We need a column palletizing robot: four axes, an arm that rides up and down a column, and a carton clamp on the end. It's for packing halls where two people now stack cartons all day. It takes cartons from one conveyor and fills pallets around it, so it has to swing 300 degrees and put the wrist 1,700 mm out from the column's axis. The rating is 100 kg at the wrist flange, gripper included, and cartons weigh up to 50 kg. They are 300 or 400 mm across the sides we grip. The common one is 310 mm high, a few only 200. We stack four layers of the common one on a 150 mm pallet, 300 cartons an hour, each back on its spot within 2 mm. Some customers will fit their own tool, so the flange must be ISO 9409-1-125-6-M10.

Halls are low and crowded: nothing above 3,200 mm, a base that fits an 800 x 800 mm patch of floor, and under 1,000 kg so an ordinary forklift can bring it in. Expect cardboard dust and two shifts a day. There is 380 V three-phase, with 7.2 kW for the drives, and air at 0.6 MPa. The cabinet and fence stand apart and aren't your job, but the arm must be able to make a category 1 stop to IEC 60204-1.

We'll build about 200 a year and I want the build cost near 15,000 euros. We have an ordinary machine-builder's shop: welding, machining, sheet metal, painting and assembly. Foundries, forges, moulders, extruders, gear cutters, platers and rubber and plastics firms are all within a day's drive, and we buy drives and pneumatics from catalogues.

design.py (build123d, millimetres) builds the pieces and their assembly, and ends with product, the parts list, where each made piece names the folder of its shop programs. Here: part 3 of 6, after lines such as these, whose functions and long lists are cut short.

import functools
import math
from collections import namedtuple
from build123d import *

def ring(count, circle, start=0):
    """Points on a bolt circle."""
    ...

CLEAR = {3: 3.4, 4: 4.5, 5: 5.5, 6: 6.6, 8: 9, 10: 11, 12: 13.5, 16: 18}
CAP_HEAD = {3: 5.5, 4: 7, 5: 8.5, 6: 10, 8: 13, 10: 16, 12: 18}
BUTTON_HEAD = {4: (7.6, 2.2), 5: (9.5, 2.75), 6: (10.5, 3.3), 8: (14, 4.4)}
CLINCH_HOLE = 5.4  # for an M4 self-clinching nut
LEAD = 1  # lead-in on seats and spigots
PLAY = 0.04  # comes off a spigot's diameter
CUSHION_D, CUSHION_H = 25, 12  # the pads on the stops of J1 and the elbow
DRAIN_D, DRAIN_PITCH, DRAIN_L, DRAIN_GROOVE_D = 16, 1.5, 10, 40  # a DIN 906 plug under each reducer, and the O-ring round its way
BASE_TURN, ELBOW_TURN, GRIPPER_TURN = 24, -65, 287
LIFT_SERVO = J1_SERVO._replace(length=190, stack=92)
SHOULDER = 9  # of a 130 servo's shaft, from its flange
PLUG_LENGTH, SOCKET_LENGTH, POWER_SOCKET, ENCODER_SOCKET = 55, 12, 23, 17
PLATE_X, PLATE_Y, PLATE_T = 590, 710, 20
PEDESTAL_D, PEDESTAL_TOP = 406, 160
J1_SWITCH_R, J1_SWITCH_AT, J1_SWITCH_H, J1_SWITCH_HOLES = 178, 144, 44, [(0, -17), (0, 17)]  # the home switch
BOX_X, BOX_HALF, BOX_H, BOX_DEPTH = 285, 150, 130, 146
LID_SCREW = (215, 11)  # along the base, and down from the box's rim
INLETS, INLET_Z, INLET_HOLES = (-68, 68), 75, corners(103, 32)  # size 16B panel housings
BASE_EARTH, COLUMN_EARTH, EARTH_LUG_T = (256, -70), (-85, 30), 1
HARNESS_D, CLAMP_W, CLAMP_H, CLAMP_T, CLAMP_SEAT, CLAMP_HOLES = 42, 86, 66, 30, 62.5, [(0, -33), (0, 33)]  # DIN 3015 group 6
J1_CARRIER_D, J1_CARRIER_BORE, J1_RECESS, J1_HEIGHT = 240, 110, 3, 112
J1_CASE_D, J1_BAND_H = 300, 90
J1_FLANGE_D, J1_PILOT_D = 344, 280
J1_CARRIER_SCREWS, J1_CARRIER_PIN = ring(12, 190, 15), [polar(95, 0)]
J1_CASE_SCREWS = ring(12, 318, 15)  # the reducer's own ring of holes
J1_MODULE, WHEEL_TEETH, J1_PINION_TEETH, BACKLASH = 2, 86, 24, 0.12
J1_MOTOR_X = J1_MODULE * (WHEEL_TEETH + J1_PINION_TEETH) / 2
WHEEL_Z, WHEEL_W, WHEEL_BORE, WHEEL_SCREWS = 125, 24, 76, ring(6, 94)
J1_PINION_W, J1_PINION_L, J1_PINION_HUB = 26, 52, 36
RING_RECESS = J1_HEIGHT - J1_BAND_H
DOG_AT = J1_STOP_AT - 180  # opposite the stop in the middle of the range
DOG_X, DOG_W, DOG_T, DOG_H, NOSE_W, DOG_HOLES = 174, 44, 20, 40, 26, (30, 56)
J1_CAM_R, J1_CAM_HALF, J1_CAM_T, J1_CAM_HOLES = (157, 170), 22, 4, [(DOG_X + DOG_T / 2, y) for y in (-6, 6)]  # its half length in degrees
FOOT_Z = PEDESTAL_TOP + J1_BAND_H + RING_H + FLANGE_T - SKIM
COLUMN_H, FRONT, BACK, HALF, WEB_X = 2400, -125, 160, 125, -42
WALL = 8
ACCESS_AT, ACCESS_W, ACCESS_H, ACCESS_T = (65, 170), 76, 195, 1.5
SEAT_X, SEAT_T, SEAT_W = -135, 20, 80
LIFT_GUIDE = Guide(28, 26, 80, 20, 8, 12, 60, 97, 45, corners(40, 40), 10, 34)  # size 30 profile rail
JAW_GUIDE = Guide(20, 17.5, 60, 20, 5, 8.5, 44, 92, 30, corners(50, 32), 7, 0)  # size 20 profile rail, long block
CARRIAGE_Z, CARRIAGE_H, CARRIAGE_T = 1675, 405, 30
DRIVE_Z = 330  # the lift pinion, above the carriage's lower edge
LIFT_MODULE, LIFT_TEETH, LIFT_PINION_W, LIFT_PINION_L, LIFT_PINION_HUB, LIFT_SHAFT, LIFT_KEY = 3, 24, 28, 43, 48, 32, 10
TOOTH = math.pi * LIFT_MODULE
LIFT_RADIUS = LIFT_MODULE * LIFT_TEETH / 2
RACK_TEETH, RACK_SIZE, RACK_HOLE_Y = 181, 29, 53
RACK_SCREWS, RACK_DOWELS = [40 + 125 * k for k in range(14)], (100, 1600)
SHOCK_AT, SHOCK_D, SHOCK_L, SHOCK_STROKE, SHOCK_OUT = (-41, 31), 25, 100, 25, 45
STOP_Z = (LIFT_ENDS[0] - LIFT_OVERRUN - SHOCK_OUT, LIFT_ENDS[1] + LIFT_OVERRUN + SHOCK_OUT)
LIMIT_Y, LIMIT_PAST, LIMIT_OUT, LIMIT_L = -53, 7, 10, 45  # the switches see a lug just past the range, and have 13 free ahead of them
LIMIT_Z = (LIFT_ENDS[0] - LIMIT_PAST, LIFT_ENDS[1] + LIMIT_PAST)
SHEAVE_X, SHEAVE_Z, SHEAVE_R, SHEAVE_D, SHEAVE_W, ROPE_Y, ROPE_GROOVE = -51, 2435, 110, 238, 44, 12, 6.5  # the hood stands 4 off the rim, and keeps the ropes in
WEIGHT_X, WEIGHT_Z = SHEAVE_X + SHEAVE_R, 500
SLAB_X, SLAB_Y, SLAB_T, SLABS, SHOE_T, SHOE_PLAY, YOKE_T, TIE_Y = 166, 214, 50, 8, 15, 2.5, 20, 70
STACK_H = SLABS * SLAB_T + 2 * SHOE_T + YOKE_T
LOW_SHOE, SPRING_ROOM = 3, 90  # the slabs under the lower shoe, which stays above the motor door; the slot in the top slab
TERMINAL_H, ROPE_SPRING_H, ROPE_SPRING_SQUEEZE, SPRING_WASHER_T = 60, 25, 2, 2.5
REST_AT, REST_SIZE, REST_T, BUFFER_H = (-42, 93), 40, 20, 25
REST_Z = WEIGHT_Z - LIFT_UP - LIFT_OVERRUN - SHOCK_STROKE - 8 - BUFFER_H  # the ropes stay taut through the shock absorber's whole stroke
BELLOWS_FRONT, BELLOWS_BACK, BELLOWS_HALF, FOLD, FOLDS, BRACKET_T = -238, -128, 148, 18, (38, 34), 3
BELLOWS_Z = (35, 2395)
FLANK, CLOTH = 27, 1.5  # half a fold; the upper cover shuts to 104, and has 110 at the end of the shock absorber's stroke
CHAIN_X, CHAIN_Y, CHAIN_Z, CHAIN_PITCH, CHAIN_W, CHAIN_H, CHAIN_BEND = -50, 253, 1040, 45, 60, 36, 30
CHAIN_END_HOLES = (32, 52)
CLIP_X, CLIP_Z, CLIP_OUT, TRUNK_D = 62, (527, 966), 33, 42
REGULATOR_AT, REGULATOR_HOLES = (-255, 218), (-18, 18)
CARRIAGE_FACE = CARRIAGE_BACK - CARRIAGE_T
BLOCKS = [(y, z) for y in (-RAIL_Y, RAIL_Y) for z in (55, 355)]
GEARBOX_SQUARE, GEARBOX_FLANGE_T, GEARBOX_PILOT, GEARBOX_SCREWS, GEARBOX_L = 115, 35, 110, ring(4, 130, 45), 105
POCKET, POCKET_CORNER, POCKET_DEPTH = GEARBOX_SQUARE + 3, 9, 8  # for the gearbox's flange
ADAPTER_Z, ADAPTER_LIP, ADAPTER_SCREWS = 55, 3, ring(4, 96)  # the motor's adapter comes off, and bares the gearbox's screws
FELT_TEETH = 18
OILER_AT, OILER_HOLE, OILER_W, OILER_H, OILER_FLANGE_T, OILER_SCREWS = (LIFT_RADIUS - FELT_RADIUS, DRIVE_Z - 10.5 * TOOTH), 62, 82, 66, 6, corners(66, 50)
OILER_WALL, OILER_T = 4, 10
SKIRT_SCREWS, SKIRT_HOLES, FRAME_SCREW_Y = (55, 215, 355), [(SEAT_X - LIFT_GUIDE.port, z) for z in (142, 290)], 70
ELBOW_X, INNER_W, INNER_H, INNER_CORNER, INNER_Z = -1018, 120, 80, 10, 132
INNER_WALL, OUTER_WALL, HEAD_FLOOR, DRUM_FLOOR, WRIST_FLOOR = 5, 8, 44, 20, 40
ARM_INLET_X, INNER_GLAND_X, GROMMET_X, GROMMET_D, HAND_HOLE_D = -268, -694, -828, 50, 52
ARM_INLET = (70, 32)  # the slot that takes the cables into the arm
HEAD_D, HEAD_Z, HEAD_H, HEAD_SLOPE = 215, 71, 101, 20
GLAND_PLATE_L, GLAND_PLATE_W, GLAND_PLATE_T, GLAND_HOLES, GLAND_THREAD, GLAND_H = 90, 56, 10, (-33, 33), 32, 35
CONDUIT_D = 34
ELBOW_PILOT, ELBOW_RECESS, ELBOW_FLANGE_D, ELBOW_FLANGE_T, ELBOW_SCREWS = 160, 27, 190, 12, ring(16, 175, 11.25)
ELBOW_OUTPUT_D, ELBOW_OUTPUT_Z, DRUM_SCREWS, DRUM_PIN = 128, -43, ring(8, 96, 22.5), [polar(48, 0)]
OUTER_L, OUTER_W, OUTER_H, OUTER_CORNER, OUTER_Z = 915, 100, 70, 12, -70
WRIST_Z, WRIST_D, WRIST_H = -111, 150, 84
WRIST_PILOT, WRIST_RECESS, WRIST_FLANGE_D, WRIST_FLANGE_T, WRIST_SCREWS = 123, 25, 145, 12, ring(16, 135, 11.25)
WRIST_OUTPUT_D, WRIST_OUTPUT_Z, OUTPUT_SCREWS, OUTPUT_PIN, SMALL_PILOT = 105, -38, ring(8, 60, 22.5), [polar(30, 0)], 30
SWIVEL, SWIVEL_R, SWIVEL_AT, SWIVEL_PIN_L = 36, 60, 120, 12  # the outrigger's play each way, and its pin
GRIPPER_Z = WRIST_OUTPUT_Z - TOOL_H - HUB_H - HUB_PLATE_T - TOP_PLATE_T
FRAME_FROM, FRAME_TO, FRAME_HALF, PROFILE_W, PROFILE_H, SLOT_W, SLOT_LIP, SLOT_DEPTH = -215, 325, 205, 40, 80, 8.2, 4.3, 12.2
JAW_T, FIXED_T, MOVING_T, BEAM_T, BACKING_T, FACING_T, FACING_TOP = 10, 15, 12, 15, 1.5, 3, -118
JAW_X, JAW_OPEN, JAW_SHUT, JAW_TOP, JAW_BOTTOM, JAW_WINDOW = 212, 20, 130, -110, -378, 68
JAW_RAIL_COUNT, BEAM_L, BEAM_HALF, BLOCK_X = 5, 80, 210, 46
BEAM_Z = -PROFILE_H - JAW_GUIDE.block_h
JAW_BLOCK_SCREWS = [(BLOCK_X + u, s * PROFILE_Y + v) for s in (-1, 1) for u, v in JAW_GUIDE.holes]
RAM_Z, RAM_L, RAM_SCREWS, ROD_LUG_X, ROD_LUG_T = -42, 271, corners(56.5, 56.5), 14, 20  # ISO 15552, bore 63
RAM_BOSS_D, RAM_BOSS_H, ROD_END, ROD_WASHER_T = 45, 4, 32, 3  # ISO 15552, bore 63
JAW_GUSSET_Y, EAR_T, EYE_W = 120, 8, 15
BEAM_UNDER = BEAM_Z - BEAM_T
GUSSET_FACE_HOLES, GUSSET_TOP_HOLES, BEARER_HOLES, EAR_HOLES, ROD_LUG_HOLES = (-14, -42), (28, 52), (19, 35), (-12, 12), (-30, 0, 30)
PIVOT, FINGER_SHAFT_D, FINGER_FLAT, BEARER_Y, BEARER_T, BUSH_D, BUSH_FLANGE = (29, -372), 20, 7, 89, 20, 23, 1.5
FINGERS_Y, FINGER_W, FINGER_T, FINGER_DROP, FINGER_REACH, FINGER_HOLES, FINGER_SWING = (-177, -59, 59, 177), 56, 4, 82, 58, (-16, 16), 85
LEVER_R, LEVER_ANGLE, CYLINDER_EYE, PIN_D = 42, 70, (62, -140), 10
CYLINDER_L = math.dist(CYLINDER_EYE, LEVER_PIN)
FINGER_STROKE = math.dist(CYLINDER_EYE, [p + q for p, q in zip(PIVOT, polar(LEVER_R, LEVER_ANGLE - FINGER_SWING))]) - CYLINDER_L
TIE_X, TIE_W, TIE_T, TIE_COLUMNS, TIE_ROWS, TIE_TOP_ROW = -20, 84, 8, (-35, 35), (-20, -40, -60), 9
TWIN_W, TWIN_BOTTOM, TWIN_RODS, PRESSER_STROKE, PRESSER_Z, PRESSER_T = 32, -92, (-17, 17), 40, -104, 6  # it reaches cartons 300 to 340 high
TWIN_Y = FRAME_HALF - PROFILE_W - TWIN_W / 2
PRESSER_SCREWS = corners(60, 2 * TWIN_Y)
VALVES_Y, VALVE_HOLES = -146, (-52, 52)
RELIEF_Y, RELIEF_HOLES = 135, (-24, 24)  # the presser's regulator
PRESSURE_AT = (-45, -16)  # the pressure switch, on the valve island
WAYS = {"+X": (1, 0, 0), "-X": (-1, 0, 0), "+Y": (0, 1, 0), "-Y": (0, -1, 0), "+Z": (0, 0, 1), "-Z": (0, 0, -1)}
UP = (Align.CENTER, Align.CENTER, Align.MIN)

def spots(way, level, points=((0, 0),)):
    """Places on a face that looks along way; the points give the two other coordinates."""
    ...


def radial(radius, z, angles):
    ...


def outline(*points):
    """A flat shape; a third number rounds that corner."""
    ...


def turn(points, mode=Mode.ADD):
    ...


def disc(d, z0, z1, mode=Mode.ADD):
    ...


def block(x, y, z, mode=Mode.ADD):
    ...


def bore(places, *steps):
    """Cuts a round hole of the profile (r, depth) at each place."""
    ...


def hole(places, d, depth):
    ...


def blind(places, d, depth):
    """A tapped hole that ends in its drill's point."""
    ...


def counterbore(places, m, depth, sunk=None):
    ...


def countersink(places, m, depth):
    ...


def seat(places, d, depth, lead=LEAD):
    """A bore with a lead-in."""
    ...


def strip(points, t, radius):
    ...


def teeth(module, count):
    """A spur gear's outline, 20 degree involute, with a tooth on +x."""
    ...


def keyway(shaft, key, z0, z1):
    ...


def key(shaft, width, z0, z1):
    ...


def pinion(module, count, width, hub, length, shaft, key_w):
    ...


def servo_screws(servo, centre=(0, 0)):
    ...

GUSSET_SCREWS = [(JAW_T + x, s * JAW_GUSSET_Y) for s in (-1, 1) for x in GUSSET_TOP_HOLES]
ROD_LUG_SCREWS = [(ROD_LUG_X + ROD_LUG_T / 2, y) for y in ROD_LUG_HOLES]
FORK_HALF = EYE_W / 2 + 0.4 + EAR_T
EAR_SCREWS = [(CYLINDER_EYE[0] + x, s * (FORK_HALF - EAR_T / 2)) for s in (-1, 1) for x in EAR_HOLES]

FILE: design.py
def make_jaw_beam():
    with BuildPart() as beam:
        extrude(outline((JAW_T, -BEAM_HALF), (JAW_T + BEAM_L, -BEAM_HALF, 4), (JAW_T + BEAM_L, BEAM_HALF, 4), (JAW_T, BEAM_HALF)), BEAM_T)
        counterbore(spots("-Z", 0, JAW_BLOCK_SCREWS), 5, BEAM_T)
        for places, m in ((GUSSET_SCREWS, 6), (ROD_LUG_SCREWS, 8), (EAR_SCREWS, 4)):
            hole(spots("+Z", BEAM_T, places), CLEAR[m], BEAM_T)
    return beam.part


def make_jaw_gusset():
    with BuildPart() as gusset:
        extrude(outline((0, 0), (72, 0), (72, -10), (10, -75), (0, -75)), MOVING_T)
        blind(spots("-X", 0, [(z, MOVING_T / 2) for z in GUSSET_FACE_HOLES]), 6, 15)
        blind(spots("+Y", 0, [(x, MOVING_T / 2) for x in GUSSET_TOP_HOLES]), 6, 17)
    return gusset.part


def make_rod_lug():
    with BuildPart() as lug:
        extrude(outline((-45, BEAM_Z), (45, BEAM_Z), (22, RAM_Z + 24, 10), (-22, RAM_Z + 24, 10)), ROD_LUG_T)
        hole(spots("+Z", ROD_LUG_T, [(0, RAM_Z)]), CLEAR[16], ROD_LUG_T)
        blind(spots("-Y", BEAM_Z, [(y, ROD_LUG_T / 2) for y in ROD_LUG_HOLES]), 8, 22)
    return lug.part


def make_cylinder_ear():
    """About the pin of the finger cylinder's eye."""
    top = BEAM_UNDER - CYLINDER_EYE[1]
    with BuildPart() as ear:
        extrude(outline((-20, top), (20, top), (17, -12, 10), (-17, -12, 10)), EAR_T)
        hole(spots("+Z", EAR_T), PIN_D, EAR_T)
        blind(spots("+Y", top, [(x, EAR_T / 2) for x in EAR_HOLES]), 4, 12)
    return ear.part


def make_shaft_bearer():
    """About the finger shaft."""
    face, low = JAW_T - PIVOT[0], JAW_BOTTOM - PIVOT[1]
    with BuildPart() as bearer:
        extrude(outline((face, low), (face, 43), (8, 43, 4), (19, 14, 12), (19, -19, 14), (-8, -19, 6)), BEARER_T)
        hole(spots("+Z", BEARER_T), BUSH_D, BEARER_T)
        blind(spots("-X", face, [(z, BEARER_T / 2) for z in BEARER_HOLES]), 6, 15)
    return bearer.part


SHAFT_HALF = FINGERS_Y[-1] + FINGER_W / 2
FINGER_SHAFT = [(0, -SHAFT_HALF), ((FINGER_SHAFT_D - PLAY) / 2, -SHAFT_HALF, LEAD), ((FINGER_SHAFT_D - PLAY) / 2, SHAFT_HALF, LEAD), (0, SHAFT_HALF)]
FINGER_SCREWS = [y + d for y in FINGERS_Y for d in FINGER_HOLES]
FLAT_W = FINGER_W + 0.4


def make_finger_shaft():
    with BuildPart() as shaft:
        turn(FINGER_SHAFT)
        for y in FINGERS_Y:
            block((FINGER_FLAT, FINGER_SHAFT_D), (-FINGER_SHAFT_D, FINGER_SHAFT_D), (y - FLAT_W / 2, y + FLAT_W / 2), Mode.SUBTRACT)
        hole(spots("+X", FINGER_SHAFT_D / 2, [(0, y) for y in FINGER_SCREWS]), 6, FINGER_SHAFT_D)
        hole(radial(FINGER_SHAFT_D / 2, 0, [LEVER_ANGLE - FINGER_SWING + 90]), 5, FINGER_SHAFT_D)
    return shaft.part


def make_finger():
    """About the finger shaft; the tine points to -x."""
    back = FINGER_FLAT + FINGER_T
    with BuildPart() as finger:
        extrude(strip([(back, 12), (back, -FINGER_DROP), (-FINGER_REACH, -FINGER_DROP)], FINGER_T, 5), FINGER_W / 2, both=True)
        fillet(finger.edges().filter_by(Axis.Y).group_by(Axis.X)[0] + finger.edges().filter_by(Axis.X).group_by(Axis.Y)[-1], 4)
        hole(spots("+X", back, [(0, d) for d in FINGER_HOLES]), CLEAR[6], FINGER_T)
    return finger.part


def make_finger_lever():
    """Cross-pinned to the finger shaft."""
    with BuildPart() as lever:
        with BuildSketch():
            Circle(17)
            with Locations((LEVER_R / 2, 0)):
                SlotCenterToCenter(LEVER_R, 22)
        extrude(amount=EYE_W / 2, both=True)
        hole(spots("+Z", EYE_W / 2), FINGER_SHAFT_D, EYE_W)
        hole(spots("+Z", EYE_W / 2, [(LEVER_R, 0)]), PIN_D, EYE_W)
        hole(spots("+Y", 17), 5, 34)
    return lever.part


def make_presser():
    with BuildPart() as bar:
        with BuildSketch():
            RectangleRounded(100, 2 * TWIN_Y + 50, 10)
        extrude(amount=PRESSER_T)
        countersink(spots("-Z", 0, PRESSER_SCREWS), 6, PRESSER_T)
    return bar.part


# ---------------------------------------------------------------- Standard parts
@functools.cache
def screw(name):
    standard, size = name.split()
    m, length = map(int, size[1:].split("x"))
    tip = [(0, -length), (m / 2, -length, min(0.12 * m, 0.6))]
    if standard == "ISO4762":
        head, top = [(m / 2, 0), (CAP_HEAD[m] / 2, 0), (CAP_HEAD[m] / 2, m, 0.08 * m), (0, m)], m
    elif standard == "ISO4026":
        head, top = [(m / 2, 0), (0, 0)], 0
    elif standard == "ISO7380":
        wide, top = BUTTON_HEAD[m]
        head = [(m / 2, 0), (wide / 2, 0), (wide / 2, 0.15 * top), (0.4 * wide, 0.65 * top), (0.22 * wide, top), (0, top)]
    else:
        head, top = [(m / 2, -0.62 * m), (1.12 * m, 0), (0, 0)], 0
    with BuildPart() as part:
        turn(tip + head)
        with BuildSketch(Plane.XY.offset(top)):
            RegularPolygon(m * (0.4 if standard == "ISO4762" else 0.3), 6, major_radius=False)
        extrude(amount=-m * (0.55 if standard == "ISO4762" else 0.35), mode=Mode.SUBTRACT)
    return part.part


def hexagon(flats, z0, z1):
    with BuildSketch(Plane.XY.offset(z0)) as six:
        RegularPolygon(flats / 2, 6, major_radius=False)
    extrude(six.sketch, z1 - z0)


def nut(m, flats, height):
    with BuildPart() as part:
        hexagon(flats, 0, height)
        disc(m, 0, height, Mode.SUBTRACT)
    return part.part


def lock_nut(m, flats, height, top):
    """With its nylon ring."""
    with BuildPart() as part:
        add(nut(m, flats, height))
        turn([(m / 2, height), (0.47 * flats, height), (0.47 * flats, top, 0.07 * flats), (m / 2, top)])
    return part.part


def turned(*points):
    with BuildPart() as part:
        turn(points)
    return part.part


def tube(inner, outer, z0, z1):
    return turned((inner / 2, z0), (outer / 2, z0), (outer / 2, z1), (inner / 2, z1))


def rod(d, z0, z1):
    return turned((0, z0), (d / 2, z0, 0.1 * d), (d / 2, z1, 0.1 * d), (0, z1))


def o_ring(inner, cord):
    with BuildPart() as part:
        Torus((inner + cord) / 2, cord / 2)
    return part.part


def lip_seal(shaft, outer, z0, z1):
    """Its lip is drawn free, inside the shaft's diameter."""
    lip, r, wide = shaft / 2 - 0.065 * (outer - shaft), shaft / 2, z1 - z0
    return turned((lip, z0 + 0.35 * wide), (r + 3, z0), (outer / 2, z0), (outer / 2, z1), (r + 2, z1), (lip, z0 + 0.65 * wide))


def slot_grommet():
    """Lines the inner arm's cable slot; the tube's outer face is z = 0."""
    long, wide = ARM_INLET
    with BuildPart() as part:
        for grow, z0, z1 in ((3, 0, 2), (0, -INNER_WALL, 0), (3, -INNER_WALL - 2, -INNER_WALL)):
            with BuildSketch(Plane.XY.offset(z0)):
                SlotOverall(long + grow, wide + grow)
                SlotOverall(long - 3, wide - 3, mode=Mode.SUBTRACT)
            extrude(amount=z1 - z0)
    return part.part


def clinch_nut():
    return turned((2, -0.9), (CLINCH_HOLE / 2, -0.9), (CLINCH_HOLE / 2, 0), (3.95, 0), (3.95, 2), (2, 2))


def e_clip():
    with BuildPart() as part:
        disc(16, 0, 1)
        disc(8, 0, 1, Mode.SUBTRACT)
        block((0, 9), (-3.4, 3.4), (0, 1), Mode.SUBTRACT)
    return part.part


def stud(m, long, flats, high, *above, passage=0):
    """A threaded end below z = 0, a hexagon and a turned top: nipples, terminals, glands."""
    with BuildPart() as part:
        disc(m, -long, 0)
        hexagon(flats, 0, high)
        turn([(0, high), *above])
        if passage:
            disc(passage, -long, above[-1][1], Mode.SUBTRACT)
    return part.part


def grease_nipple():
    return stud(6, 5.5, 7, 4, (2, 4), (2, 7), (3.2, 8.5), (2, 11), (0, 11))


def relief_valve():
    return stud(6, 5.5, 8, 5, (3, 5), (3, 8, 1), (0, 8))


def drain_plug():
    """Its outer face is z = 0."""
    with BuildPart() as part:
        turn([(0, -DRAIN_L), (DRAIN_D / 2, -DRAIN_L, 0.8), (DRAIN_D / 2, 0, 0.5), (0, 0)])
        with BuildSketch():
            RegularPolygon(4, 6, major_radius=False)
        extrude(amount=-5, mode=Mode.SUBTRACT)
    return part.part


def harness_clamp():
    """One half, with its back on z = 0; the harness runs along x."""
    with BuildPart() as part:
        block((-CLAMP_T / 2, CLAMP_T / 2), (-CLAMP_W / 2, CLAMP_W / 2), (0, CLAMP_H / 2))
        seat([at for way, x in (("+X", CLAMP_T / 2), ("-X", -CLAMP_T / 2)) for at in spots(way, x, [(0, CLAMP_H / 2)])], HARNESS_D, CLAMP_T, 2)
        counterbore(spots("-Z", 0, CLAMP_HOLES), 6, CLAMP_H / 2, CLAMP_H - CLAMP_SEAT)
    return part.part


def clamp_halves(place):
    return place, place * Pos(0, 0, CLAMP_H) * Rot(180, 0, 0)


def angled_nipple(reach):
    """Its head points along +x, reach above its seat."""
    head = turned((0, 0), (2, 0), (2, 4), (3.2, 5.5), (2, 8), (0, 8))
    with BuildPart() as part:
        add(stud(6, 5.5, 9, 4, (4, 4), (4, reach + 4, 1), (0, reach + 4)))
        with Locations(*spots("+X", 3, [(0, reach)])):
            add(head)
    return part.part


def rope_terminal(long):
    return stud(8, long, 13, 8, (5.5, 8), (5.5, TERMINAL_H, 1.5), (0, TERMINAL_H))


def conduit_gland():
    top, socket = GLAND_H, CONDUIT_D / 2 + 0.5
    return stud(GLAND_THREAD, 15, 40, 7, (22, 7), (22, top, 1.5), (socket, top), (socket, 15), (0, 15), passage=26)


def air_inlet():
    return stud(16, 20, 19, 7, (6, 7), (6, 16), (4.5, 18), (6, 20), (5, 27), (0, 27), passage=7)


def buffer():
    return turned((0, -12), (4, -12), (4, 0), (15, 0), (15, BUFFER_H - 7), (11, BUFFER_H), (0, BUFFER_H))


def stop_pad():
    return turned((0, -10), (3, -10), (3, 0), (CUSHION_D / 2, 0), (CUSHION_D / 2, CUSHION_H, 1), (0, CUSHION_H))


SHOCK_NOSE = SHOCK_OUT - SHOCK_STROKE - 8


def shock_absorber():
    """With its rod out; the stop block's face is z = 0."""
    r, cap = SHOCK_D / 2, SHOCK_NOSE + SHOCK_STROKE
    return turned((0, SHOCK_NOSE - SHOCK_L), (r, SHOCK_NOSE - SHOCK_L, 1), (r, SHOCK_NOSE, 1), (4, SHOCK_NOSE), (4, cap), (10, cap), (10, SHOCK_OUT, 1), (0, SHOCK_OUT))


def hoist_ring():
    """Its link hangs toward -y."""
    with BuildPart() as part:
        turn([(0, -24), (8, -24), (8, 0), (21, 0), (21, 8, 2), (16, 8), (16, 36, 3), (0, 36)])
        with BuildLine(Plane.XY.offset(27)) as link:
            CenterArc((0, -14), 19, 0, 180)
            Line((-19, -14), (-19, -46))
            CenterArc((0, -46), 19, 180, 180)
            Line((19, -46), (19, -14))
        with BuildSketch(Plane(link.line @ 0, z_dir=link.line % 0)):
            Circle(5)
        sweep()
    return part.part


def inlet():
    """A panel housing with its insert; the mouth looks along +z."""
    with BuildPart() as part:
        block((-56.5, 56.5), (-21.5, 21.5), (0, 4))
        block((-46.5, 46.5), (-21.5, 21.5), (4, 29))
        block((-42, 42), (-17, 17), (14, 29), Mode.SUBTRACT)
        block((-42, 42), (-17, 17), (-18, 0))
        hole(spots("+Z", 4, INLET_HOLES), CLEAR[4], 4)
    return part.part


def j1_switch():
    with BuildPart() as part:
        with BuildSketch():
            RectangleRounded(44, 50, 5)
        extrude(amount=J1_SWITCH_H)
        counterbore(spots("+Z", J1_SWITCH_H, J1_SWITCH_HOLES), 5, J1_SWITCH_H)
    return part.part


def barrel_sensor(d, long):
    """Its sensing face is z = 0."""
    return turned((0, -long), (d / 2, -long, 1), (d / 2, 0, 0.5), (0, 0))


def pressure_switch():
    return stud(10, 8, 17, 6, (9, 6), (9, 36, 1), (0, 36))


def earth_lug():
    """Its barrel points along +x."""
    with BuildPart() as part:
        disc(12, 0, EARTH_LUG_T)
        block((0, 22), (-3, 3), (0, EARTH_LUG_T))
        block((10, 22), (-3, 3), (0, 6))
        disc(6.4, 0, EARTH_LUG_T, Mode.SUBTRACT)
    return part.part


def grommet(inner, wall, lip, outer=GROMMET_D):
    """The wall's outer face is z = 0."""
    r = outer / 2
    return turned((inner / 2, -wall - 3), (r + lip, -wall - 3, 1), (r + lip, -wall), (r, -wall), (r, 0), (r + lip, 0), (r + lip, 3, 1), (inner / 2, 3))


def blind_plug():
    return turned((0, 0), (5.8, 0), (5.8, -5), (6.6, -5), (7.4, -ACCESS_T), (7, -ACCESS_T), (7, 0), (8.5, 0), (8.5, 1.2, 0.6), (0, 1.2))


def shoulder_screw():
    """Its shoulder bears on z = 0."""
    with BuildPart() as part:
        turn([(0, -11), (3, -11, 0.6), (3, 0), (3.98, 0), (3.98, SWIVEL_PIN_L), (6.5, SWIVEL_PIN_L), (6.5, SWIVEL_PIN_L + 5.5, 0.5), (0, SWIVEL_PIN_L + 5.5)])
        with BuildSketch(Plane.XY.offset(SWIVEL_PIN_L + 5.5)):
            RegularPolygon(2, 6, major_radius=False)
        extrude(amount=-3.3, mode=Mode.SUBTRACT)
    return part.part


def conduit_clip():
    with BuildPart() as part:
        with BuildSketch(Plane.XZ):
            add(outline((-14, 0), (14, 0), (14, 16), (-14, 16)))
            with Locations((0, CLIP_OUT)):
                Circle(TRUNK_D / 2 + 6)
                Circle(TRUNK_D / 2 + 1, mode=Mode.SUBTRACT)
            add(outline((-13, CLIP_OUT), (13, CLIP_OUT), (13, 70), (-13, 70)), mode=Mode.SUBTRACT)
        extrude(amount=8, both=True)
        counterbore(spots("+Z", 13), 5, 13, 8)
    return part.part


def regulator():
    """Its back lies on z = 0, the knob up along y."""
    bowl = turned((0, -75), (18, -75, 6), (18, -18), (0, -18))
    knob = turned((0, 44), (11, 44), (11, 62), (15, 62), (15, 100, 3), (0, 100))
    with BuildPart() as part:
        block((-27, 27), (-18, 44), (0, 55))
        with Locations(*spots("+Y", 0, [(0, 28)])):
            add([bowl, knob])
        hole(spots("-Z", 0, [(x, 0) for x in REGULATOR_HOLES]), 5, 12)
    return part.part


# ---------------------------------------------------------------- Servos: flange on z = 0, shaft toward -z, sockets toward +x
def servo_bore(s):
    return round(0.42 * s.frame) * 2


def servo_ends(s):
    """Where the winding room begins and ends, and the width of a bearing."""
    wide = round(s.shaft * 0.6)
    return wide + 4, s.length - wide - 4, wide


def servo_sockets(s):
    """Power and encoder: how far out each face stands, and how high."""
    return (s.frame / 2 + SOCKET_LENGTH, s.length - 0.38 * s.frame), (s.cap / 2 + SOCKET_LENGTH, s.length + s.cap_length / 2)


@functools.cache
def servo_housing(s):
    front, rear, wide = servo_ends(s)
    step, journal = s.length - round(0.2 * s.frame), s.shaft + 6
    with BuildPart() as part:
        with BuildSketch():
            RectangleRounded(s.frame, s.frame, s.frame / 7)
        extrude(amount=s.flange)
        # The small frame keeps its cut-cornered square up to its top; the large one ends in a round shield and cap.
        for z0, z1, inset in [(s.flange, step, 0)] + [(step, s.length, 0.3), (s.length, s.length + s.cap_length, 1)] * (s.frame < 100):
            with BuildSketch(Plane.XY.offset(z0)):
                Rectangle(s.frame - 2 - 2 * inset, s.frame - 2 - 2 * inset)
                Circle(s.circle / 2 - 2 - inset, mode=Mode.INTERSECT)
                with Locations(*servo_screws(s)):
                    Circle(1.15 * s.screw, mode=Mode.SUBTRACT)
                if s.frame > 100:
                    with PolarLocations(s.frame / 2 - 1, 4), Locations((0, -0.14 * s.frame), (0, 0.14 * s.frame)):
                        Rectangle(s.frame / 32, s.frame / 22, mode=Mode.SUBTRACT)
            extrude(amount=z1 - z0)
        turn([(0, -s.spigot), ((s.pilot - PLAY) / 2, -s.spigot, 0.5), ((s.pilot - PLAY) / 2, 0), (0, 0)])
        if s.frame > 100:
            turn([(0, step), (0.47 * s.frame, step), (0.47 * s.frame, s.length, 3), (s.cap / 2 - 0.5, s.length), (s.cap / 2 - 0.5, s.length + s.cap_length, 3), (0, s.length + s.cap_length)])
        for (out, z), d in zip(servo_sockets(s), (POWER_SOCKET, ENCODER_SOCKET)):
            with Locations(*spots("+X", out - SOCKET_LENGTH - 4, [(0, z)])):
                if s.frame > 100:
                    Cylinder(d / 2, SOCKET_LENGTH + 4, align=UP)
                else:
                    Box(14, 12, SOCKET_LENGTH + 4, align=UP)
                    block((-3, 3), (-6.4, 6.4), (SOCKET_LENGTH + 2, SOCKET_LENGTH + 3))
        room = s.length + s.cap_length - 4
        turn([(0, -s.spigot), (journal / 2 + 0.5, -s.spigot), (journal / 2 + 0.5, 4), (journal, 4), (journal, front), (servo_bore(s) / 2, front), (servo_bore(s) / 2, rear), (journal, rear),
              (journal, rear + wide), (journal / 2 + 0.5, rear + wide), (journal / 2 + 0.5, s.length), (s.cap / 2 - 4, s.length), (s.cap / 2 - 4, room), (0, room)], Mode.SUBTRACT)
        hole(spots("+Z", s.flange, servo_screws(s)), CLEAR[s.screw], s.flange)
    return part.part


def servo_stator(s):
    """Lamination stack with its end windings."""
    z0, outer, inner = servo_ends(s)[0] + 2, servo_bore(s) / 2, 0.26 * s.frame
    z1, head = z0 + s.stack + s.frame / 6, s.frame / 12
    return turned((inner, z0 + head), (inner + 3, z0 + head), (inner + 3, z0, 2), (outer - 3, z0, 2), (outer - 3, z0 + head), (outer, z0 + head),
                  (outer, z1 - head), (outer - 3, z1 - head), (outer - 3, z1, 2), (inner + 3, z1, 2), (inner + 3, z1 - head), (inner, z1 - head))


def servo_rotor(s):
    """Keyed shaft, magnet pack and the encoder's spindle."""
    z0, journal, shoulder = servo_ends(s)[0] + 2 + s.frame / 12, s.shaft / 2 + 2.98, SHOULDER if s.frame > 100 else 5
    end, magnets = s.shaft / 2 - 0.005, 0.26 * s.frame - 0.7
    with BuildPart() as part:
        turn([(0, -s.reach), (end, -s.reach, 0.5), (end, -shoulder), (journal, -shoulder), (journal, z0), (magnets, z0), (magnets, z0 + s.stack), (journal, z0 + s.stack),
              (journal, s.length - 1), (4.5, s.length - 1), (4.5, s.length + 12), (0, s.length + 12)])
        key(s.shaft, s.key, 3 - s.reach, -shoulder - 3)
        hole(spots("-Z", -s.reach), s.end_screw, 20)
    return part.part


def servo_bearing(s):
    return tube(s.shaft + 6, 2 * s.shaft + 12, 0, servo_ends(s)[2])

def servo_bearings(s):
    return [Pos(0, 0, 4), Pos(0, 0, servo_ends(s)[1])]


def servo_encoder(s):
    z, outer = s.length, s.cap / 2 - 8
    return turned((s.shaft / 2 + 4, z), (outer, z), (outer, z + s.cap_length - 8), (0, z + s.cap_length - 8), (0, z + 13), (5, z + 13), (5, z + 1), (s.shaft / 2 + 4, z + 1))


def servo_brake(s):
    rear = servo_ends(s)[1]
    return tube(s.shaft + 6.4, servo_bore(s) - 6, rear - s.brake, rear)


def servo_plug(d):
    return turned((d / 2, -9), (d / 2 + 4, -9, 1), (d / 2 + 4, 8, 1), (d / 2 + 2, 8), (d / 2 + 2, PLUG_LENGTH - 22), (d / 2 - 2, PLUG_LENGTH - 10), (0, PLUG_LENGTH - 10), (0, 0), (d / 2, 0))


def angle_plug():
    """For the small servo; its lead leaves toward -y."""
    with BuildPart() as part:
        block((-9, 9), (-7.5, 7.5), (-5, 13))
        block((-7.05, 7.05), (-6.05, 6.05), (-5, 0), Mode.SUBTRACT)
        block((-3.2, 3.2), (-8, 8), (-2.05, -0.8), Mode.SUBTRACT)
    return part.part


def servo_plugs(s):
    return [spots("+X", out, [(0, z)])[0] for out, z in servo_sockets(s)]


J1_BEARING_D, J1_BEARING_W, J1_BEARINGS = 274, 20, (18, 86)
Cycloid = namedtuple("Cycloid", "pilot recess flange flange_t screws screw output race bearing_w bearings input")
ELBOW_REDUCER = Cycloid(ELBOW_PILOT, ELBOW_RECESS, ELBOW_FLANGE_D, ELBOW_FLANGE_T, ELBOW_SCREWS, 8, ELBOW_OUTPUT_D, 148, 12, (-22, 10), 38)
WRIST_REDUCER = Cycloid(WRIST_PILOT, WRIST_RECESS, WRIST_FLANGE_D, WRIST_FLANGE_T, WRIST_SCREWS, 6, WRIST_OUTPUT_D, 117, 10, (-22, 10), 24)
CASE_END, SEAL_END = -30, -23  # of both
LIFT_INPUT, ELBOW_INPUT, WRIST_INPUT = -61.5, -65, -45  # where each input gear ends, from its servo's flange


def j1_carrier():
    with BuildPart() as part:
        outer = (J1_CARRIER_D - PLAY) / 2
        inner = J1_CARRIER_BORE / 2
        turn([(inner, -J1_RECESS), (outer, -J1_RECESS, 0.5), (outer, J1_HEIGHT, 1), (inner, J1_HEIGHT), (inner, 70.05), (inner + 10, 70.05), (inner + 10, 49.95), (inner, 49.95)])
        counterbore(spots("+Z", J1_HEIGHT, J1_CARRIER_SCREWS), 12, J1_HEIGHT + J1_RECESS)
        hole(spots("-Z", -J1_RECESS, J1_CARRIER_PIN), 10, 16)
    return part.part


def j1_case():
    low, high = J1_BEARINGS
    race, pins, pilot = J1_BEARING_D / 2, J1_CARRIER_D / 2 + 1, (J1_PILOT_D - PLAY) / 2
    with BuildPart() as part:
        turn([(race, 4), (J1_CASE_D / 2, 4, 2), (J1_CASE_D / 2, J1_BAND_H), (J1_FLANGE_D / 2, J1_BAND_H, 1), (J1_FLANGE_D / 2, J1_HEIGHT, 1), (pilot, J1_HEIGHT), (pilot, J1_HEIGHT + 6, 1),
              (race - 6, J1_HEIGHT + 6), (race - 6, high + J1_BEARING_W), (race, high + J1_BEARING_W), (race, high), (pins, high), (pins, low + J1_BEARING_W), (race, low + J1_BEARING_W)])
        hole(spots("+Z", J1_HEIGHT, J1_CASE_SCREWS), 12, RING_RECESS)
    return part.part


def j1_input():
    with BuildPart() as part:
        outer, spigot = J1_CARRIER_BORE / 2 - 0.05, (WHEEL_BORE - PLAY) / 2
        turn([(33, 12), (outer, 12), (outer, 50), (outer + 9, 50), (outer + 9, 70), (outer, 70), (outer, WHEEL_Z, 1), (spigot, WHEEL_Z), (spigot, WHEEL_Z + 12, 1), (33, WHEEL_Z + 12)])
        hole(spots("+Z", WHEEL_Z, WHEEL_SCREWS), 6, 18)
    return part.part


def cycloid_case(c):
    low, high = c.bearings
    body, race, pins = (c.pilot - PLAY) / 2, c.race / 2, c.output / 2 + 1
    with BuildPart() as part:
        turn([(race, CASE_END), (body, CASE_END, 1), (body, -c.flange_t), (c.flange / 2, -c.flange_t, 0.5), (c.flange / 2, 0, 0.5), (body, 0), (body, c.recess - 1, 1),
              (race, c.recess - 1), (race, high), (pins, high), (pins, low + c.bearing_w), (race, low + c.bearing_w)])
        hole(spots("+Z", 0, c.screws), CLEAR[c.screw], c.flange_t)
    return part.part


def cycloid_output(c, face, gear_end):
    """The carrier; grease sinks through its openings, round the input gear, and out at its middle."""
    outer, gear, top = (c.output - PLAY) / 2, c.input / 2, c.recess - 4
    turn([(7, face), (outer, face, 0.5), (outer, top), (gear, top), (gear, gear_end - 1), (gear + 12, gear_end - 1), (gear + 12, gear_end - 8), (7, gear_end - 8)])
    hole(spots("+Z", top, ring(2, c.input + 14)), 8, top - gear_end + 1)


def elbow_output():
    with BuildPart() as part:
        cycloid_output(ELBOW_REDUCER, ELBOW_OUTPUT_Z, HEAD_FLOOR + ELBOW_INPUT)
        hole(spots("-Z", ELBOW_OUTPUT_Z, DRUM_SCREWS), 12, 25)
        hole(spots("-Z", ELBOW_OUTPUT_Z, DRUM_PIN), 10, 16)
    return part.part


def wrist_output():
    with BuildPart() as part:
        cycloid_output(WRIST_REDUCER, WRIST_OUTPUT_Z, WRIST_FLOOR + WRIST_INPUT)
        seat(spots("-Z", WRIST_OUTPUT_Z), SMALL_PILOT, 5, 0.5)
        hole(spots("-Z", WRIST_OUTPUT_Z, OUTPUT_SCREWS), 8, 18)
        hole(spots("-Z", WRIST_OUTPUT_Z, OUTPUT_PIN), 6, 11)
    return part.part


def cycloid_bearing(c):
    return tube(c.output, c.race, 0, c.bearing_w)


def cycloid_seal(c):
    return lip_seal(c.output, c.race, CASE_END, SEAL_END)


def input_hub(s, outer, z0, z1):
    """A reducer's input, bored and keyed for its servo and drawn onto the shaft's end by a screw; z from the servo's flange."""
    with BuildPart() as part:
        disc(outer, z0, z1)
        seat(spots("+Z", z1), s.shaft, z1 + s.reach, 0.5)
        keyway(s.shaft, s.key, -s.reach, z1)
        hole(spots("-Z", z0), CLEAR[s.end_screw], z1 - z0)
    return part.part


def gearbox_flange():
    with BuildPart() as part:
        with BuildSketch():
            RectangleRounded(GEARBOX_SQUARE, GEARBOX_SQUARE, 8)
        extrude(amount=GEARBOX_FLANGE_T)
        turn([(0, -12), ((GEARBOX_PILOT - PLAY) / 2, -12, 1), ((GEARBOX_PILOT - PLAY) / 2, 0), (0, 0)])
        turn([(0, -12), (22, -12), (22, 20), (40, 20), (40, GEARBOX_FLANGE_T), (0, GEARBOX_FLANGE_T)], Mode.SUBTRACT)
        hole(spots("-Z", 0, GEARBOX_SCREWS), CLEAR[8], GEARBOX_FLANGE_T)
    return part.part


def gearbox_ring_gear():
    with BuildPart() as part:
        add(tube(80, 112, GEARBOX_FLANGE_T, ADAPTER_Z))
        hole(spots("+Z", ADAPTER_Z, ADAPTER_SCREWS), 6, 16)
    return part.part


ADAPTER_FLOOR = GEARBOX_L - LIFT_SERVO.spigot - 1


def gearbox_adapter():
    with BuildPart() as part:
        with BuildSketch(Plane.XY.offset(ADAPTER_Z - ADAPTER_LIP)):
            RectangleRounded(LIFT_SERVO.frame, LIFT_SERVO.frame, 22)
        extrude(amount=GEARBOX_L - ADAPTER_Z + ADAPTER_LIP)
        disc(112 + PLAY, ADAPTER_Z - ADAPTER_LIP, ADAPTER_Z, Mode.SUBTRACT)
        disc(40, ADAPTER_Z, GEARBOX_L, Mode.SUBTRACT)
        seat(spots("+Z", GEARBOX_L), LIFT_SERVO.pilot, LIFT_SERVO.spigot + 1)
        counterbore(spots("+Z", ADAPTER_FLOOR, ADAPTER_SCREWS), 6, ADAPTER_FLOOR - ADAPTER_Z)
        hole(spots("+Z", GEARBOX_L, servo_screws(LIFT_SERVO)), 8, 18)
    return part.part


PINION_END = -62  # of the lift pinion, from the gearbox's flange


def gearbox_output():
    shoulder, end = PINION_END + LIFT_PINION_L, LIFT_SHAFT / 2 - 0.005
    with BuildPart() as part:
        turn([(0, PINION_END + 2), (end, PINION_END + 2, 0.5), (end, shoulder), (21.97, shoulder), (21.97, 20.1), (39.5, 20.1), (39.5, 54.9), (20, 54.9), (20, 43), (7, 43), (7, 35), (0, 35)])
        key(LIFT_SHAFT, LIFT_KEY, PINION_END + 5, shoulder - 3)
        hole(spots("-Z", PINION_END + 2), 10, 28)
    return part.part


def make_lift_pinion():
    return pinion(LIFT_MODULE, LIFT_TEETH, LIFT_PINION_W, LIFT_PINION_HUB, LIFT_PINION_L, LIFT_SHAFT, LIFT_KEY)


def rack():
    """Along x, its teeth toward -y; each end lies in the middle of a gap."""
    m, slope = LIFT_MODULE, math.tan(math.radians(20))
    root, tip, half = LIFT_RADIUS + 1.25 * m, LIFT_RADIUS - m, TOOTH / 4 - BACKLASH / 2
    flanks = [(-half - 1.25 * m * slope, root), (-half + m * slope, tip), (half - m * slope, tip), (half + 1.25 * m * slope, root)]
    end = RACK_TEETH * TOOTH
    with BuildPart() as part:
        extrude(outline((0, root), *[((k + 0.5) * TOOTH + x, y) for k in range(RACK_TEETH) for x, y in flanks], (end, root), (end, tip + RACK_SIZE), (0, tip + RACK_SIZE)), RACK_SIZE)
        counterbore(spots("+Z", RACK_SIZE, [(x, RACK_HOLE_Y) for x in RACK_SCREWS]), 8, RACK_SIZE)
        hole(spots("+Z", RACK_SIZE, [(x, RACK_HOLE_Y) for x in RACK_DOWELS]), 10, RACK_SIZE)
    return part.part


FELT_AT, FELT_W, OILER_STUD = 5, 24, 15  # from the oiler plate


def felt_pinion():
    with BuildPart() as part:
        extrude(teeth(LIFT_MODULE, FELT_TEETH), FELT_W, dir=(0, 0, 1))
        disc(12.1, 0, FELT_W, Mode.SUBTRACT)
    return part.part


def oiler_axle():
    """Screws into the oiler plate below z = 0; a nipple in that end feeds the felt through a cross hole."""
    low, high, middle = FELT_AT - 0.2, FELT_AT + FELT_W + 0.2, FELT_AT + FELT_W / 2
    with BuildPart() as part:
        turn([(0, -OILER_STUD), (5, -OILER_STUD), (5, 0), (10, 0), (10, low), (6, low), (6, high), (10, high), (10, high + 3, 0.5), (0, high + 3)])
        bore(spots("-Z", -OILER_STUD), (3, 0), (3, 7), (1.5, 7), (1.5, OILER_STUD + middle + 3))
        hole(spots("+X", 6, [(0, middle)]), 2, 12)
    return part.part


# ---------------------------------------------------------------- Profile rails: along x, standing on z = 0
def rail_section(g, play=0):
    w, h = g.width / 2 + play, g.height
    half = [(w, 0), (w, 0.3 * h + play), (w - 3, 0.42 * h + play), (w - 3, 0.62 * h - play), (w, 0.74 * h - play), (w, h - 2 + play), (w - 2, h + play)]
    return outline(*half, *[(-y, z) for y, z in half[::-1]])


def rail(g, count):
    with BuildPart() as part:
        extrude(Plane.YZ * rail_section(g), (count - 1) * g.pitch + 2 * g.end)
        counterbore(spots("+Z", g.height, [(g.end + g.pitch * k, 0) for k in range(count)]), g.screw, g.height, g.sink)
    return part.part


def guide_block(g):
    steel = 0.36 * g.block_l
    with BuildPart() as part:
        block((-steel, steel), (-g.block_w / 2, g.block_w / 2), (5, g.block_h))
        block((-g.block_l / 2, g.block_l / 2), (1 - g.block_w / 2, g.block_w / 2 - 1), (5, g.block_h - 1))
        extrude(Plane.YZ * rail_section(g, 0.05), g.block_l, both=True, mode=Mode.SUBTRACT)
        hole(spots("+Z", g.block_h, g.holes), g.screw, g.thread + 1)
        if g.port:
            hole(spots("+X", g.block_l / 2, [(0, g.port)]), 6, 7)
    return part.part


def slot_nut(long, holes, m):
    """Lies under the lips of a slot whose face is z = 0."""
    half = [(3.9, -1.3), (3.9, -SLOT_LIP), (8.5, -SLOT_LIP), (8.5, -7), (5.5, -10)]
    with BuildPart() as part:
        extrude(Plane.YZ * outline(*half, *[(-y, z) for y, z in half[::-1]]), long / 2, both=True)
        hole(spots("+Z", 0, [(x, 0) for x in holes]), m, 10)
    return part.part


STRIP_HOLES = [JAW_GUIDE.pitch * (k - (JAW_RAIL_COUNT - 1) / 2) for k in range(JAW_RAIL_COUNT)]


# ---------------------------------------------------------------- Bellows and drag chain
def bellows(pitches):
    """Folds of coated cloth, open toward the column, between two end strips."""
    def across(inset, z, t):
        x, y = BELLOWS_FRONT + inset, BELLOWS_HALF - inset
        half = [(BELLOWS_BACK, y - t), (BELLOWS_BACK, y), (x, y)]
        return Pos(0, 0, z) * outline(*half, *[(u, -v) for u, v in half[::-1]], (x + t, t - y), (x + t, y - t))
    heights = [1 + sum(pitches[:k // 2]) + (pitches[k // 2] / 2 if k % 2 else 0) for k in range(2 * len(pitches) + 1)]
    depths = [math.sqrt(FLANK ** 2 - (pitch / 2) ** 2) for pitch in pitches]
    with BuildPart() as part:
        loft([across(depths[k // 2] if k % 2 else 0, z, CLOTH) for k, z in enumerate(heights)], ruled=True)
        for z in (0, heights[-1]):
            extrude(across(0, z, FOLD), 1)
    return part.part


LOWER_FROM, UPPER_FROM = BELLOWS_Z[0], CARRIAGE_Z + CARRIAGE_H + BRACKET_T
SAGGED, HUNG = [22, 26, 32, 36, 40], [14, 26, 32, 36, 38]  # folds that their own weight shuts, and that it pulls open
LOWER_FOLDS = SAGGED + [(CARRIAGE_Z - BRACKET_T - LOWER_FROM - 2 - sum(SAGGED)) / (FOLDS[0] - 5)] * (FOLDS[0] - 5)
UPPER_FOLDS = [(BELLOWS_Z[1] - UPPER_FROM - 2 - sum(HUNG)) / (FOLDS[1] - 5)] * (FOLDS[1] - 5) + HUNG


def chain_piece(pins, eyes, shank):
    """Side plates with pins at x = 0, eyes one pitch on, and between them the frame that holds the cables."""
    half, r, mid = CHAIN_W / 2, CHAIN_H / 2, CHAIN_PITCH / 2
    with BuildPart() as part:
        block(shank, (-r, r), (half - 6, half))
        for s in (-1, 1):
            block((mid - 3, mid + 3), (s * (r - 3), s * r), (0, half - 6))
        if pins:
            disc(CHAIN_H, half - 6, half - 3.1)
            block((0, mid), (-r, r), (half - 6, half - 3.1))
            disc(12, half - 4, half)
        if eyes:
            block((mid, CHAIN_PITCH), (-r, r), (half - 2.9, half))
            with Locations((CHAIN_PITCH, 0)):
                disc(CHAIN_H, half - 2.9, half)
                disc(12.2, half - 3, half, Mode.SUBTRACT)
        mirror(about=Plane.XY)
    return part.part


def chain_link():
    return chain_piece(True, True, (CHAIN_PITCH / 2 - 3, CHAIN_PITCH / 2 + 3))


def chain_end(moving):
    """The end bracket, with a pad and two inserts on the side toward -z."""
    holes = [d if moving else CHAIN_PITCH - d for d in CHAIN_END_HOLES]
    shank = (CHAIN_PITCH / 2 - 3, max(holes) + 9) if moving else (min(holes) - 9, CHAIN_PITCH / 2 + 3)
    with BuildPart() as part:
        add(chain_piece(moving, not moving, shank))
        block((min(holes) - 9, max(holes) + 9), (-12, 12), (-CHAIN_W / 2 - 2, -CHAIN_W / 2))
        hole(spots("-Z", -CHAIN_W / 2 - 2, [(x, 0) for x in holes]), 5, 8)
    return part.part


# ---------------------------------------------------------------- Pneumatics: each along z
PISTON = 20
RAM_BORE = (45, 45 + PISTON + JAW_OPEN + JAW_SHUT)
ROD_THREAD = JAW_X + ROD_LUG_X - ROD_WASHER_T - FRAME_FROM


def ram_barrel():
    with BuildPart() as part:
        with BuildSketch():
            RectangleRounded(75, 75, 8)
        extrude(amount=RAM_L)
        block((-37.5, 37.5), (-3, 3), (35, RAM_L - 35), Mode.SUBTRACT)
        block((-34, 34), (-3, 3), (35, RAM_L - 35))
        disc(RAM_BOSS_D, -RAM_BOSS_H, RAM_L + 22)
        disc(63, *RAM_BORE, Mode.SUBTRACT)
        disc(20.06, RAM_BORE[1], RAM_L + 22, Mode.SUBTRACT)
        hole(spots("-Z", 0, RAM_SCREWS), 8, 16)
    return part.part


def ram_rod():
    z = RAM_BORE[0] + JAW_SHUT
    return turned((0, z), (31.47, z), (31.47, z + PISTON), (10, z + PISTON), (10, ROD_THREAD), (8, ROD_THREAD), (8, ROD_THREAD + ROD_END, 1), (0, ROD_THREAD + ROD_END))


FINGER_BORE = (45, 45 + PISTON + FINGER_STROKE)
FINGER_REEDS = (55, 105)  # on bands, at each end of the piston's travel


def finger_barrel():
    """Its eye's pin lies along x."""
    with BuildPart() as part:
        block((-EYE_W / 2, EYE_W / 2), (-11, 11), (-11, 22))
        turn([(0, 22), (18, 22, 3), (18, 128, 3), (11, 128), (11, 148), (0, 148)])
        for z in FINGER_REEDS:
            disc(37, z - 3, z + 3)
            block((17, 24), (-3, 3), (z - 11, z + 11))
        disc(32, *FINGER_BORE, Mode.SUBTRACT)
        disc(12.06, FINGER_BORE[1], 148, Mode.SUBTRACT)
        hole(spots("+X", EYE_W / 2), PIN_D, EYE_W)
    return part.part


def finger_rod():
    z, end = FINGER_BORE[0] + PISTON, CYLINDER_L
    with BuildPart() as part:
        turn([(0, z - PISTON), (15.97, z - PISTON), (15.97, z), (6, z), (6, end - 38), (0, end - 38)])
        block((-FORK_HALF, FORK_HALF), (-10, 10), (end - 38, end + 11))
        block((EAR_T - FORK_HALF, FORK_HALF - EAR_T), (-10, 10), (end - 28, end + 11), Mode.SUBTRACT)
        hole(spots("+X", FORK_HALF, [(0, end)]), PIN_D, 2 * FORK_HALF)
    return part.part


def clevis_pin():
    """Its head bears on z = 0."""
    r, groove = (PIN_D - 0.06) / 2, -2 * FORK_HALF - 0.6
    return turned((0, groove - 3.5), (r, groove - 3.5, 0.8), (r, groove - 1.05), (4, groove - 1.05), (4, groove), (r, groove), (r, 0), (8, 0), (8, 3, 0.5), (0, 3))


TWIN_BORE = (-70, -70 + 15 + PRESSER_STROKE)
TWIN_SCREWS = [(x, z) for x in TIE_COLUMNS for z in TIE_ROWS]


def twin_body():
    with BuildPart() as part:
        block((-TIE_W / 2, TIE_W / 2), (-TWIN_W / 2, TWIN_W / 2), (TWIN_BOTTOM, -3))
        with Locations(*[(x, 0) for x in TWIN_RODS]):
            disc(25, *TWIN_BORE, Mode.SUBTRACT)
            disc(12.06, TWIN_BOTTOM, TWIN_BORE[0], Mode.SUBTRACT)
        hole(spots("+Y", TWIN_W / 2, TWIN_SCREWS), 5, 10)
    return part.part


def twin_rods():
    with BuildPart() as part:
        block((1 - TIE_W / 2, TIE_W / 2 - 1), (1 - TWIN_W / 2, TWIN_W / 2 - 1), (PRESSER_Z, TWIN_BOTTOM - 1))
        with Locations(*[(x, 0) for x in TWIN_RODS]):
            disc(12, TWIN_BOTTOM - 1, TWIN_BORE[1] - 15)
            disc(24.94, TWIN_BORE[1] - 15, TWIN_BORE[1])
        hole(spots("-Z", PRESSER_Z, [(x, 0) for x, y in PRESSER_SCREWS if y > 0]), 6, 11)
    return part.part


VALVE_X, VALVE_PORTS, VALVE_TOP = (-22, 0, 22), (-18, -2), 44


def valve_island():
    with BuildPart() as part:
        block((-60, 60), (-28, 28), (0, 16))
        block((-32, 32), (14, 44), (16, VALVE_TOP))
        for x in VALVE_X:
            block((x - 9, x + 9), (-30, 14), (16, VALVE_TOP - 5))
            with Locations(*[(x, y) for y in VALVE_PORTS]):
                disc(12, VALVE_TOP - 5, VALVE_TOP)
        hole(spots("+Z", 16, [(x, 0) for x in VALVE_HOLES]), CLEAR[5], 16)
        hole(spots("+Z", 16, [PRESSURE_AT]), 10, 10)  # M10 x 1, into the line that shuts the jaw, behind its check valve
    return part.part


RELIEF_PORTS, RELIEF_Z = (-8, 8), 22


def presser_regulator():
    """Lies on its foot, the knob toward -x and both ports toward +x."""
    knob = turned((0, 20), (11, 20), (11, 30), (15, 30), (15, 70, 3), (0, 70))
    with BuildPart() as part:
        block((-20, 20), (-30, 30), (0, 3))
        block((-20, 20), (-17, 17), (3, 38))
        with Locations(*spots("-X", 0, [(0, RELIEF_Z)])):
            add(knob)
        with Locations(*spots("+X", 20, [(y, RELIEF_Z) for y in RELIEF_PORTS])):
            Cylinder(6, 12, align=UP)
        hole(spots("+Z", 3, [(0, y) for y in RELIEF_HOLES]), CLEAR[5], 3)
    return part.part


# ---------------------------------------------------------------- Where the links stand
BASE = Rot(0, 0, BASE_TURN)
J1 = Pos(0, 0, PEDESTAL_TOP)
COLUMN = Pos(0, 0, FOOT_Z)
CARRIAGE = COLUMN * Pos(0, 0, CARRIAGE_Z)
ELBOW = CARRIAGE * Pos(ELBOW_X, 0, HEAD_Z)
OUTER = ELBOW * Rot(0, 0, 180 + ELBOW_TURN)
WRIST = OUTER * Pos(OUTER_L, 0, WRIST_Z)
TOOL = Pos(WRIST.position) * Rot(0, 0, GRIPPER_TURN)
GRIPPER = TOOL * Pos(0, 0, GRIPPER_Z)
JAW = GRIPPER * Pos(JAW_X, 0, 0)


def on_xz(y, x=0, z=0):
    """For a flat piece drawn in x and z: it reaches from y toward -y."""
    return Plane((x, y, z), x_dir=(1, 0, 0), z_dir=(0, -1, 0)).location


def on_yz(x, y=0, z=0):
    """For a flat piece drawn in y and z: it reaches from x toward +x."""
    return Plane((x, y, z), x_dir=(0, 1, 0), z_dir=(1, 0, 0)).location


def set_at(origin, x, z):
    return Plane(origin, x_dir=WAYS[x], z_dir=WAYS[z]).location


def within(frame, places):
    return [frame * place for place in places]


def both_sides(level, points):
    return spots("-Y", -level, points) + spots("+Y", level, points)


def link_at(x, z, heading):
    return COLUMN * on_xz(CHAIN_Y, x, z) * Rot(0, 0, heading)


BOX = BASE * set_at((BOX_X, 0, PLATE_T), "-Y", "-X")
INLET_SCREWS = [(y + u, PLATE_T + INLET_Z + v) for y in INLETS for u, v in INLET_HOLES]
LID_SCREWS = [(LID_SCREW[0], PLATE_T + BOX_H - LID_SCREW[1])]
J1_MOTOR = COLUMN * Pos(J1_MOTOR_X, 0, 0)
J1_SHAFT = J1_MOTOR * Rot(0, 0, 180 / J1_PINION_TEETH)
J1_PINION_Z = -SHOULDER - J1_PINION_L
RING = J1 * Pos(0, 0, J1_BAND_H)
DOG = RING * Rot(0, 0, DOG_AT) * on_yz(DOG_X)
SEAT = COLUMN * set_at((SEAT_X, 0, 0), "+Z", "-X")
SHEAVE_AT = COLUMN * set_at((SHEAVE_X, 0, SHEAVE_Z), "+Z", "+Y")
WEIGHT = COLUMN * Pos(WEIGHT_X, 0, WEIGHT_Z)
SLABS_Z = [k * SLAB_T + SHOE_T * ((k >= LOW_SHOE) + (k == SLABS - 1)) for k in range(SLABS)]
SHOES_Z = (LOW_SHOE * SLAB_T, SLABS_Z[-1] - SHOE_T)
SPRING_Z = STACK_H - YOKE_T - ROPE_SPRING_H + ROPE_SPRING_SQUEEZE
RESTS = [COLUMN * Pos(WEIGHT_X, 0, REST_Z) * Rot(0, 0, a) for a in (0, 180)]
COLLARS = [SHEAVE_AT * Rot(a, 0, 0) * Pos(0, 0, SHEAVE_W / 2) for a in (180, 0)]
SHOCKS = [SEAT * spots(way, z, [SHOCK_AT])[0] * Rot(0, 0, 90) for way, z in zip(("+X", "-X"), STOP_Z)]
LIFT_BLOCKS = [SEAT * Pos(CARRIAGE_Z + z, y) * Rot(0, 0, 180 * (z > CARRIAGE_H / 2)) for y, z in BLOCKS]
BLOCK_PORTS = [CARRIAGE * set_at((SEAT_X - LIFT_GUIDE.port, y, z + s * LIFT_GUIDE.block_l / 2), "+Y" if y > 0 else "-Y", "+Z" if s > 0 else "-Z")
               for y, z in BLOCKS for s in [1 if z < CARRIAGE_H / 2 else -1]]
NIPPLE_REACH = [abs(hole_at[1] - block_at[1]) - LIFT_GUIDE.block_l / 2 for hole_at, block_at in zip(SKIRT_HOLES, BLOCKS)]
GEARBOX = CARRIAGE * set_at((CARRIAGE_FACE + POCKET_DEPTH, 0, DRIVE_Z), "+Y", "-X")
LIFT_MOTOR = GEARBOX * Pos(0, 0, GEARBOX_L)
LIMITS = within(SEAT, spots("+Z", LIMIT_OUT, [(z, LIMIT_Y) for z in LIMIT_Z]))
EARTHS = [BASE * Pos(*BASE_EARTH, PLATE_T) * Rot(0, 0, 180), COLUMN * on_yz(WEB_X + WALL, *COLUMN_EARTH) * Rot(0, 0, 90)]
OILER = CARRIAGE * on_yz(CARRIAGE_FACE, *OILER_AT)
FELT = OILER * Pos(0, 0, CARRIAGE_T + OILER_T)
J1_CAM = RING * Rot(0, 0, DOG_AT) * Pos(0, 0, -DOG_H - J1_CAM_T)
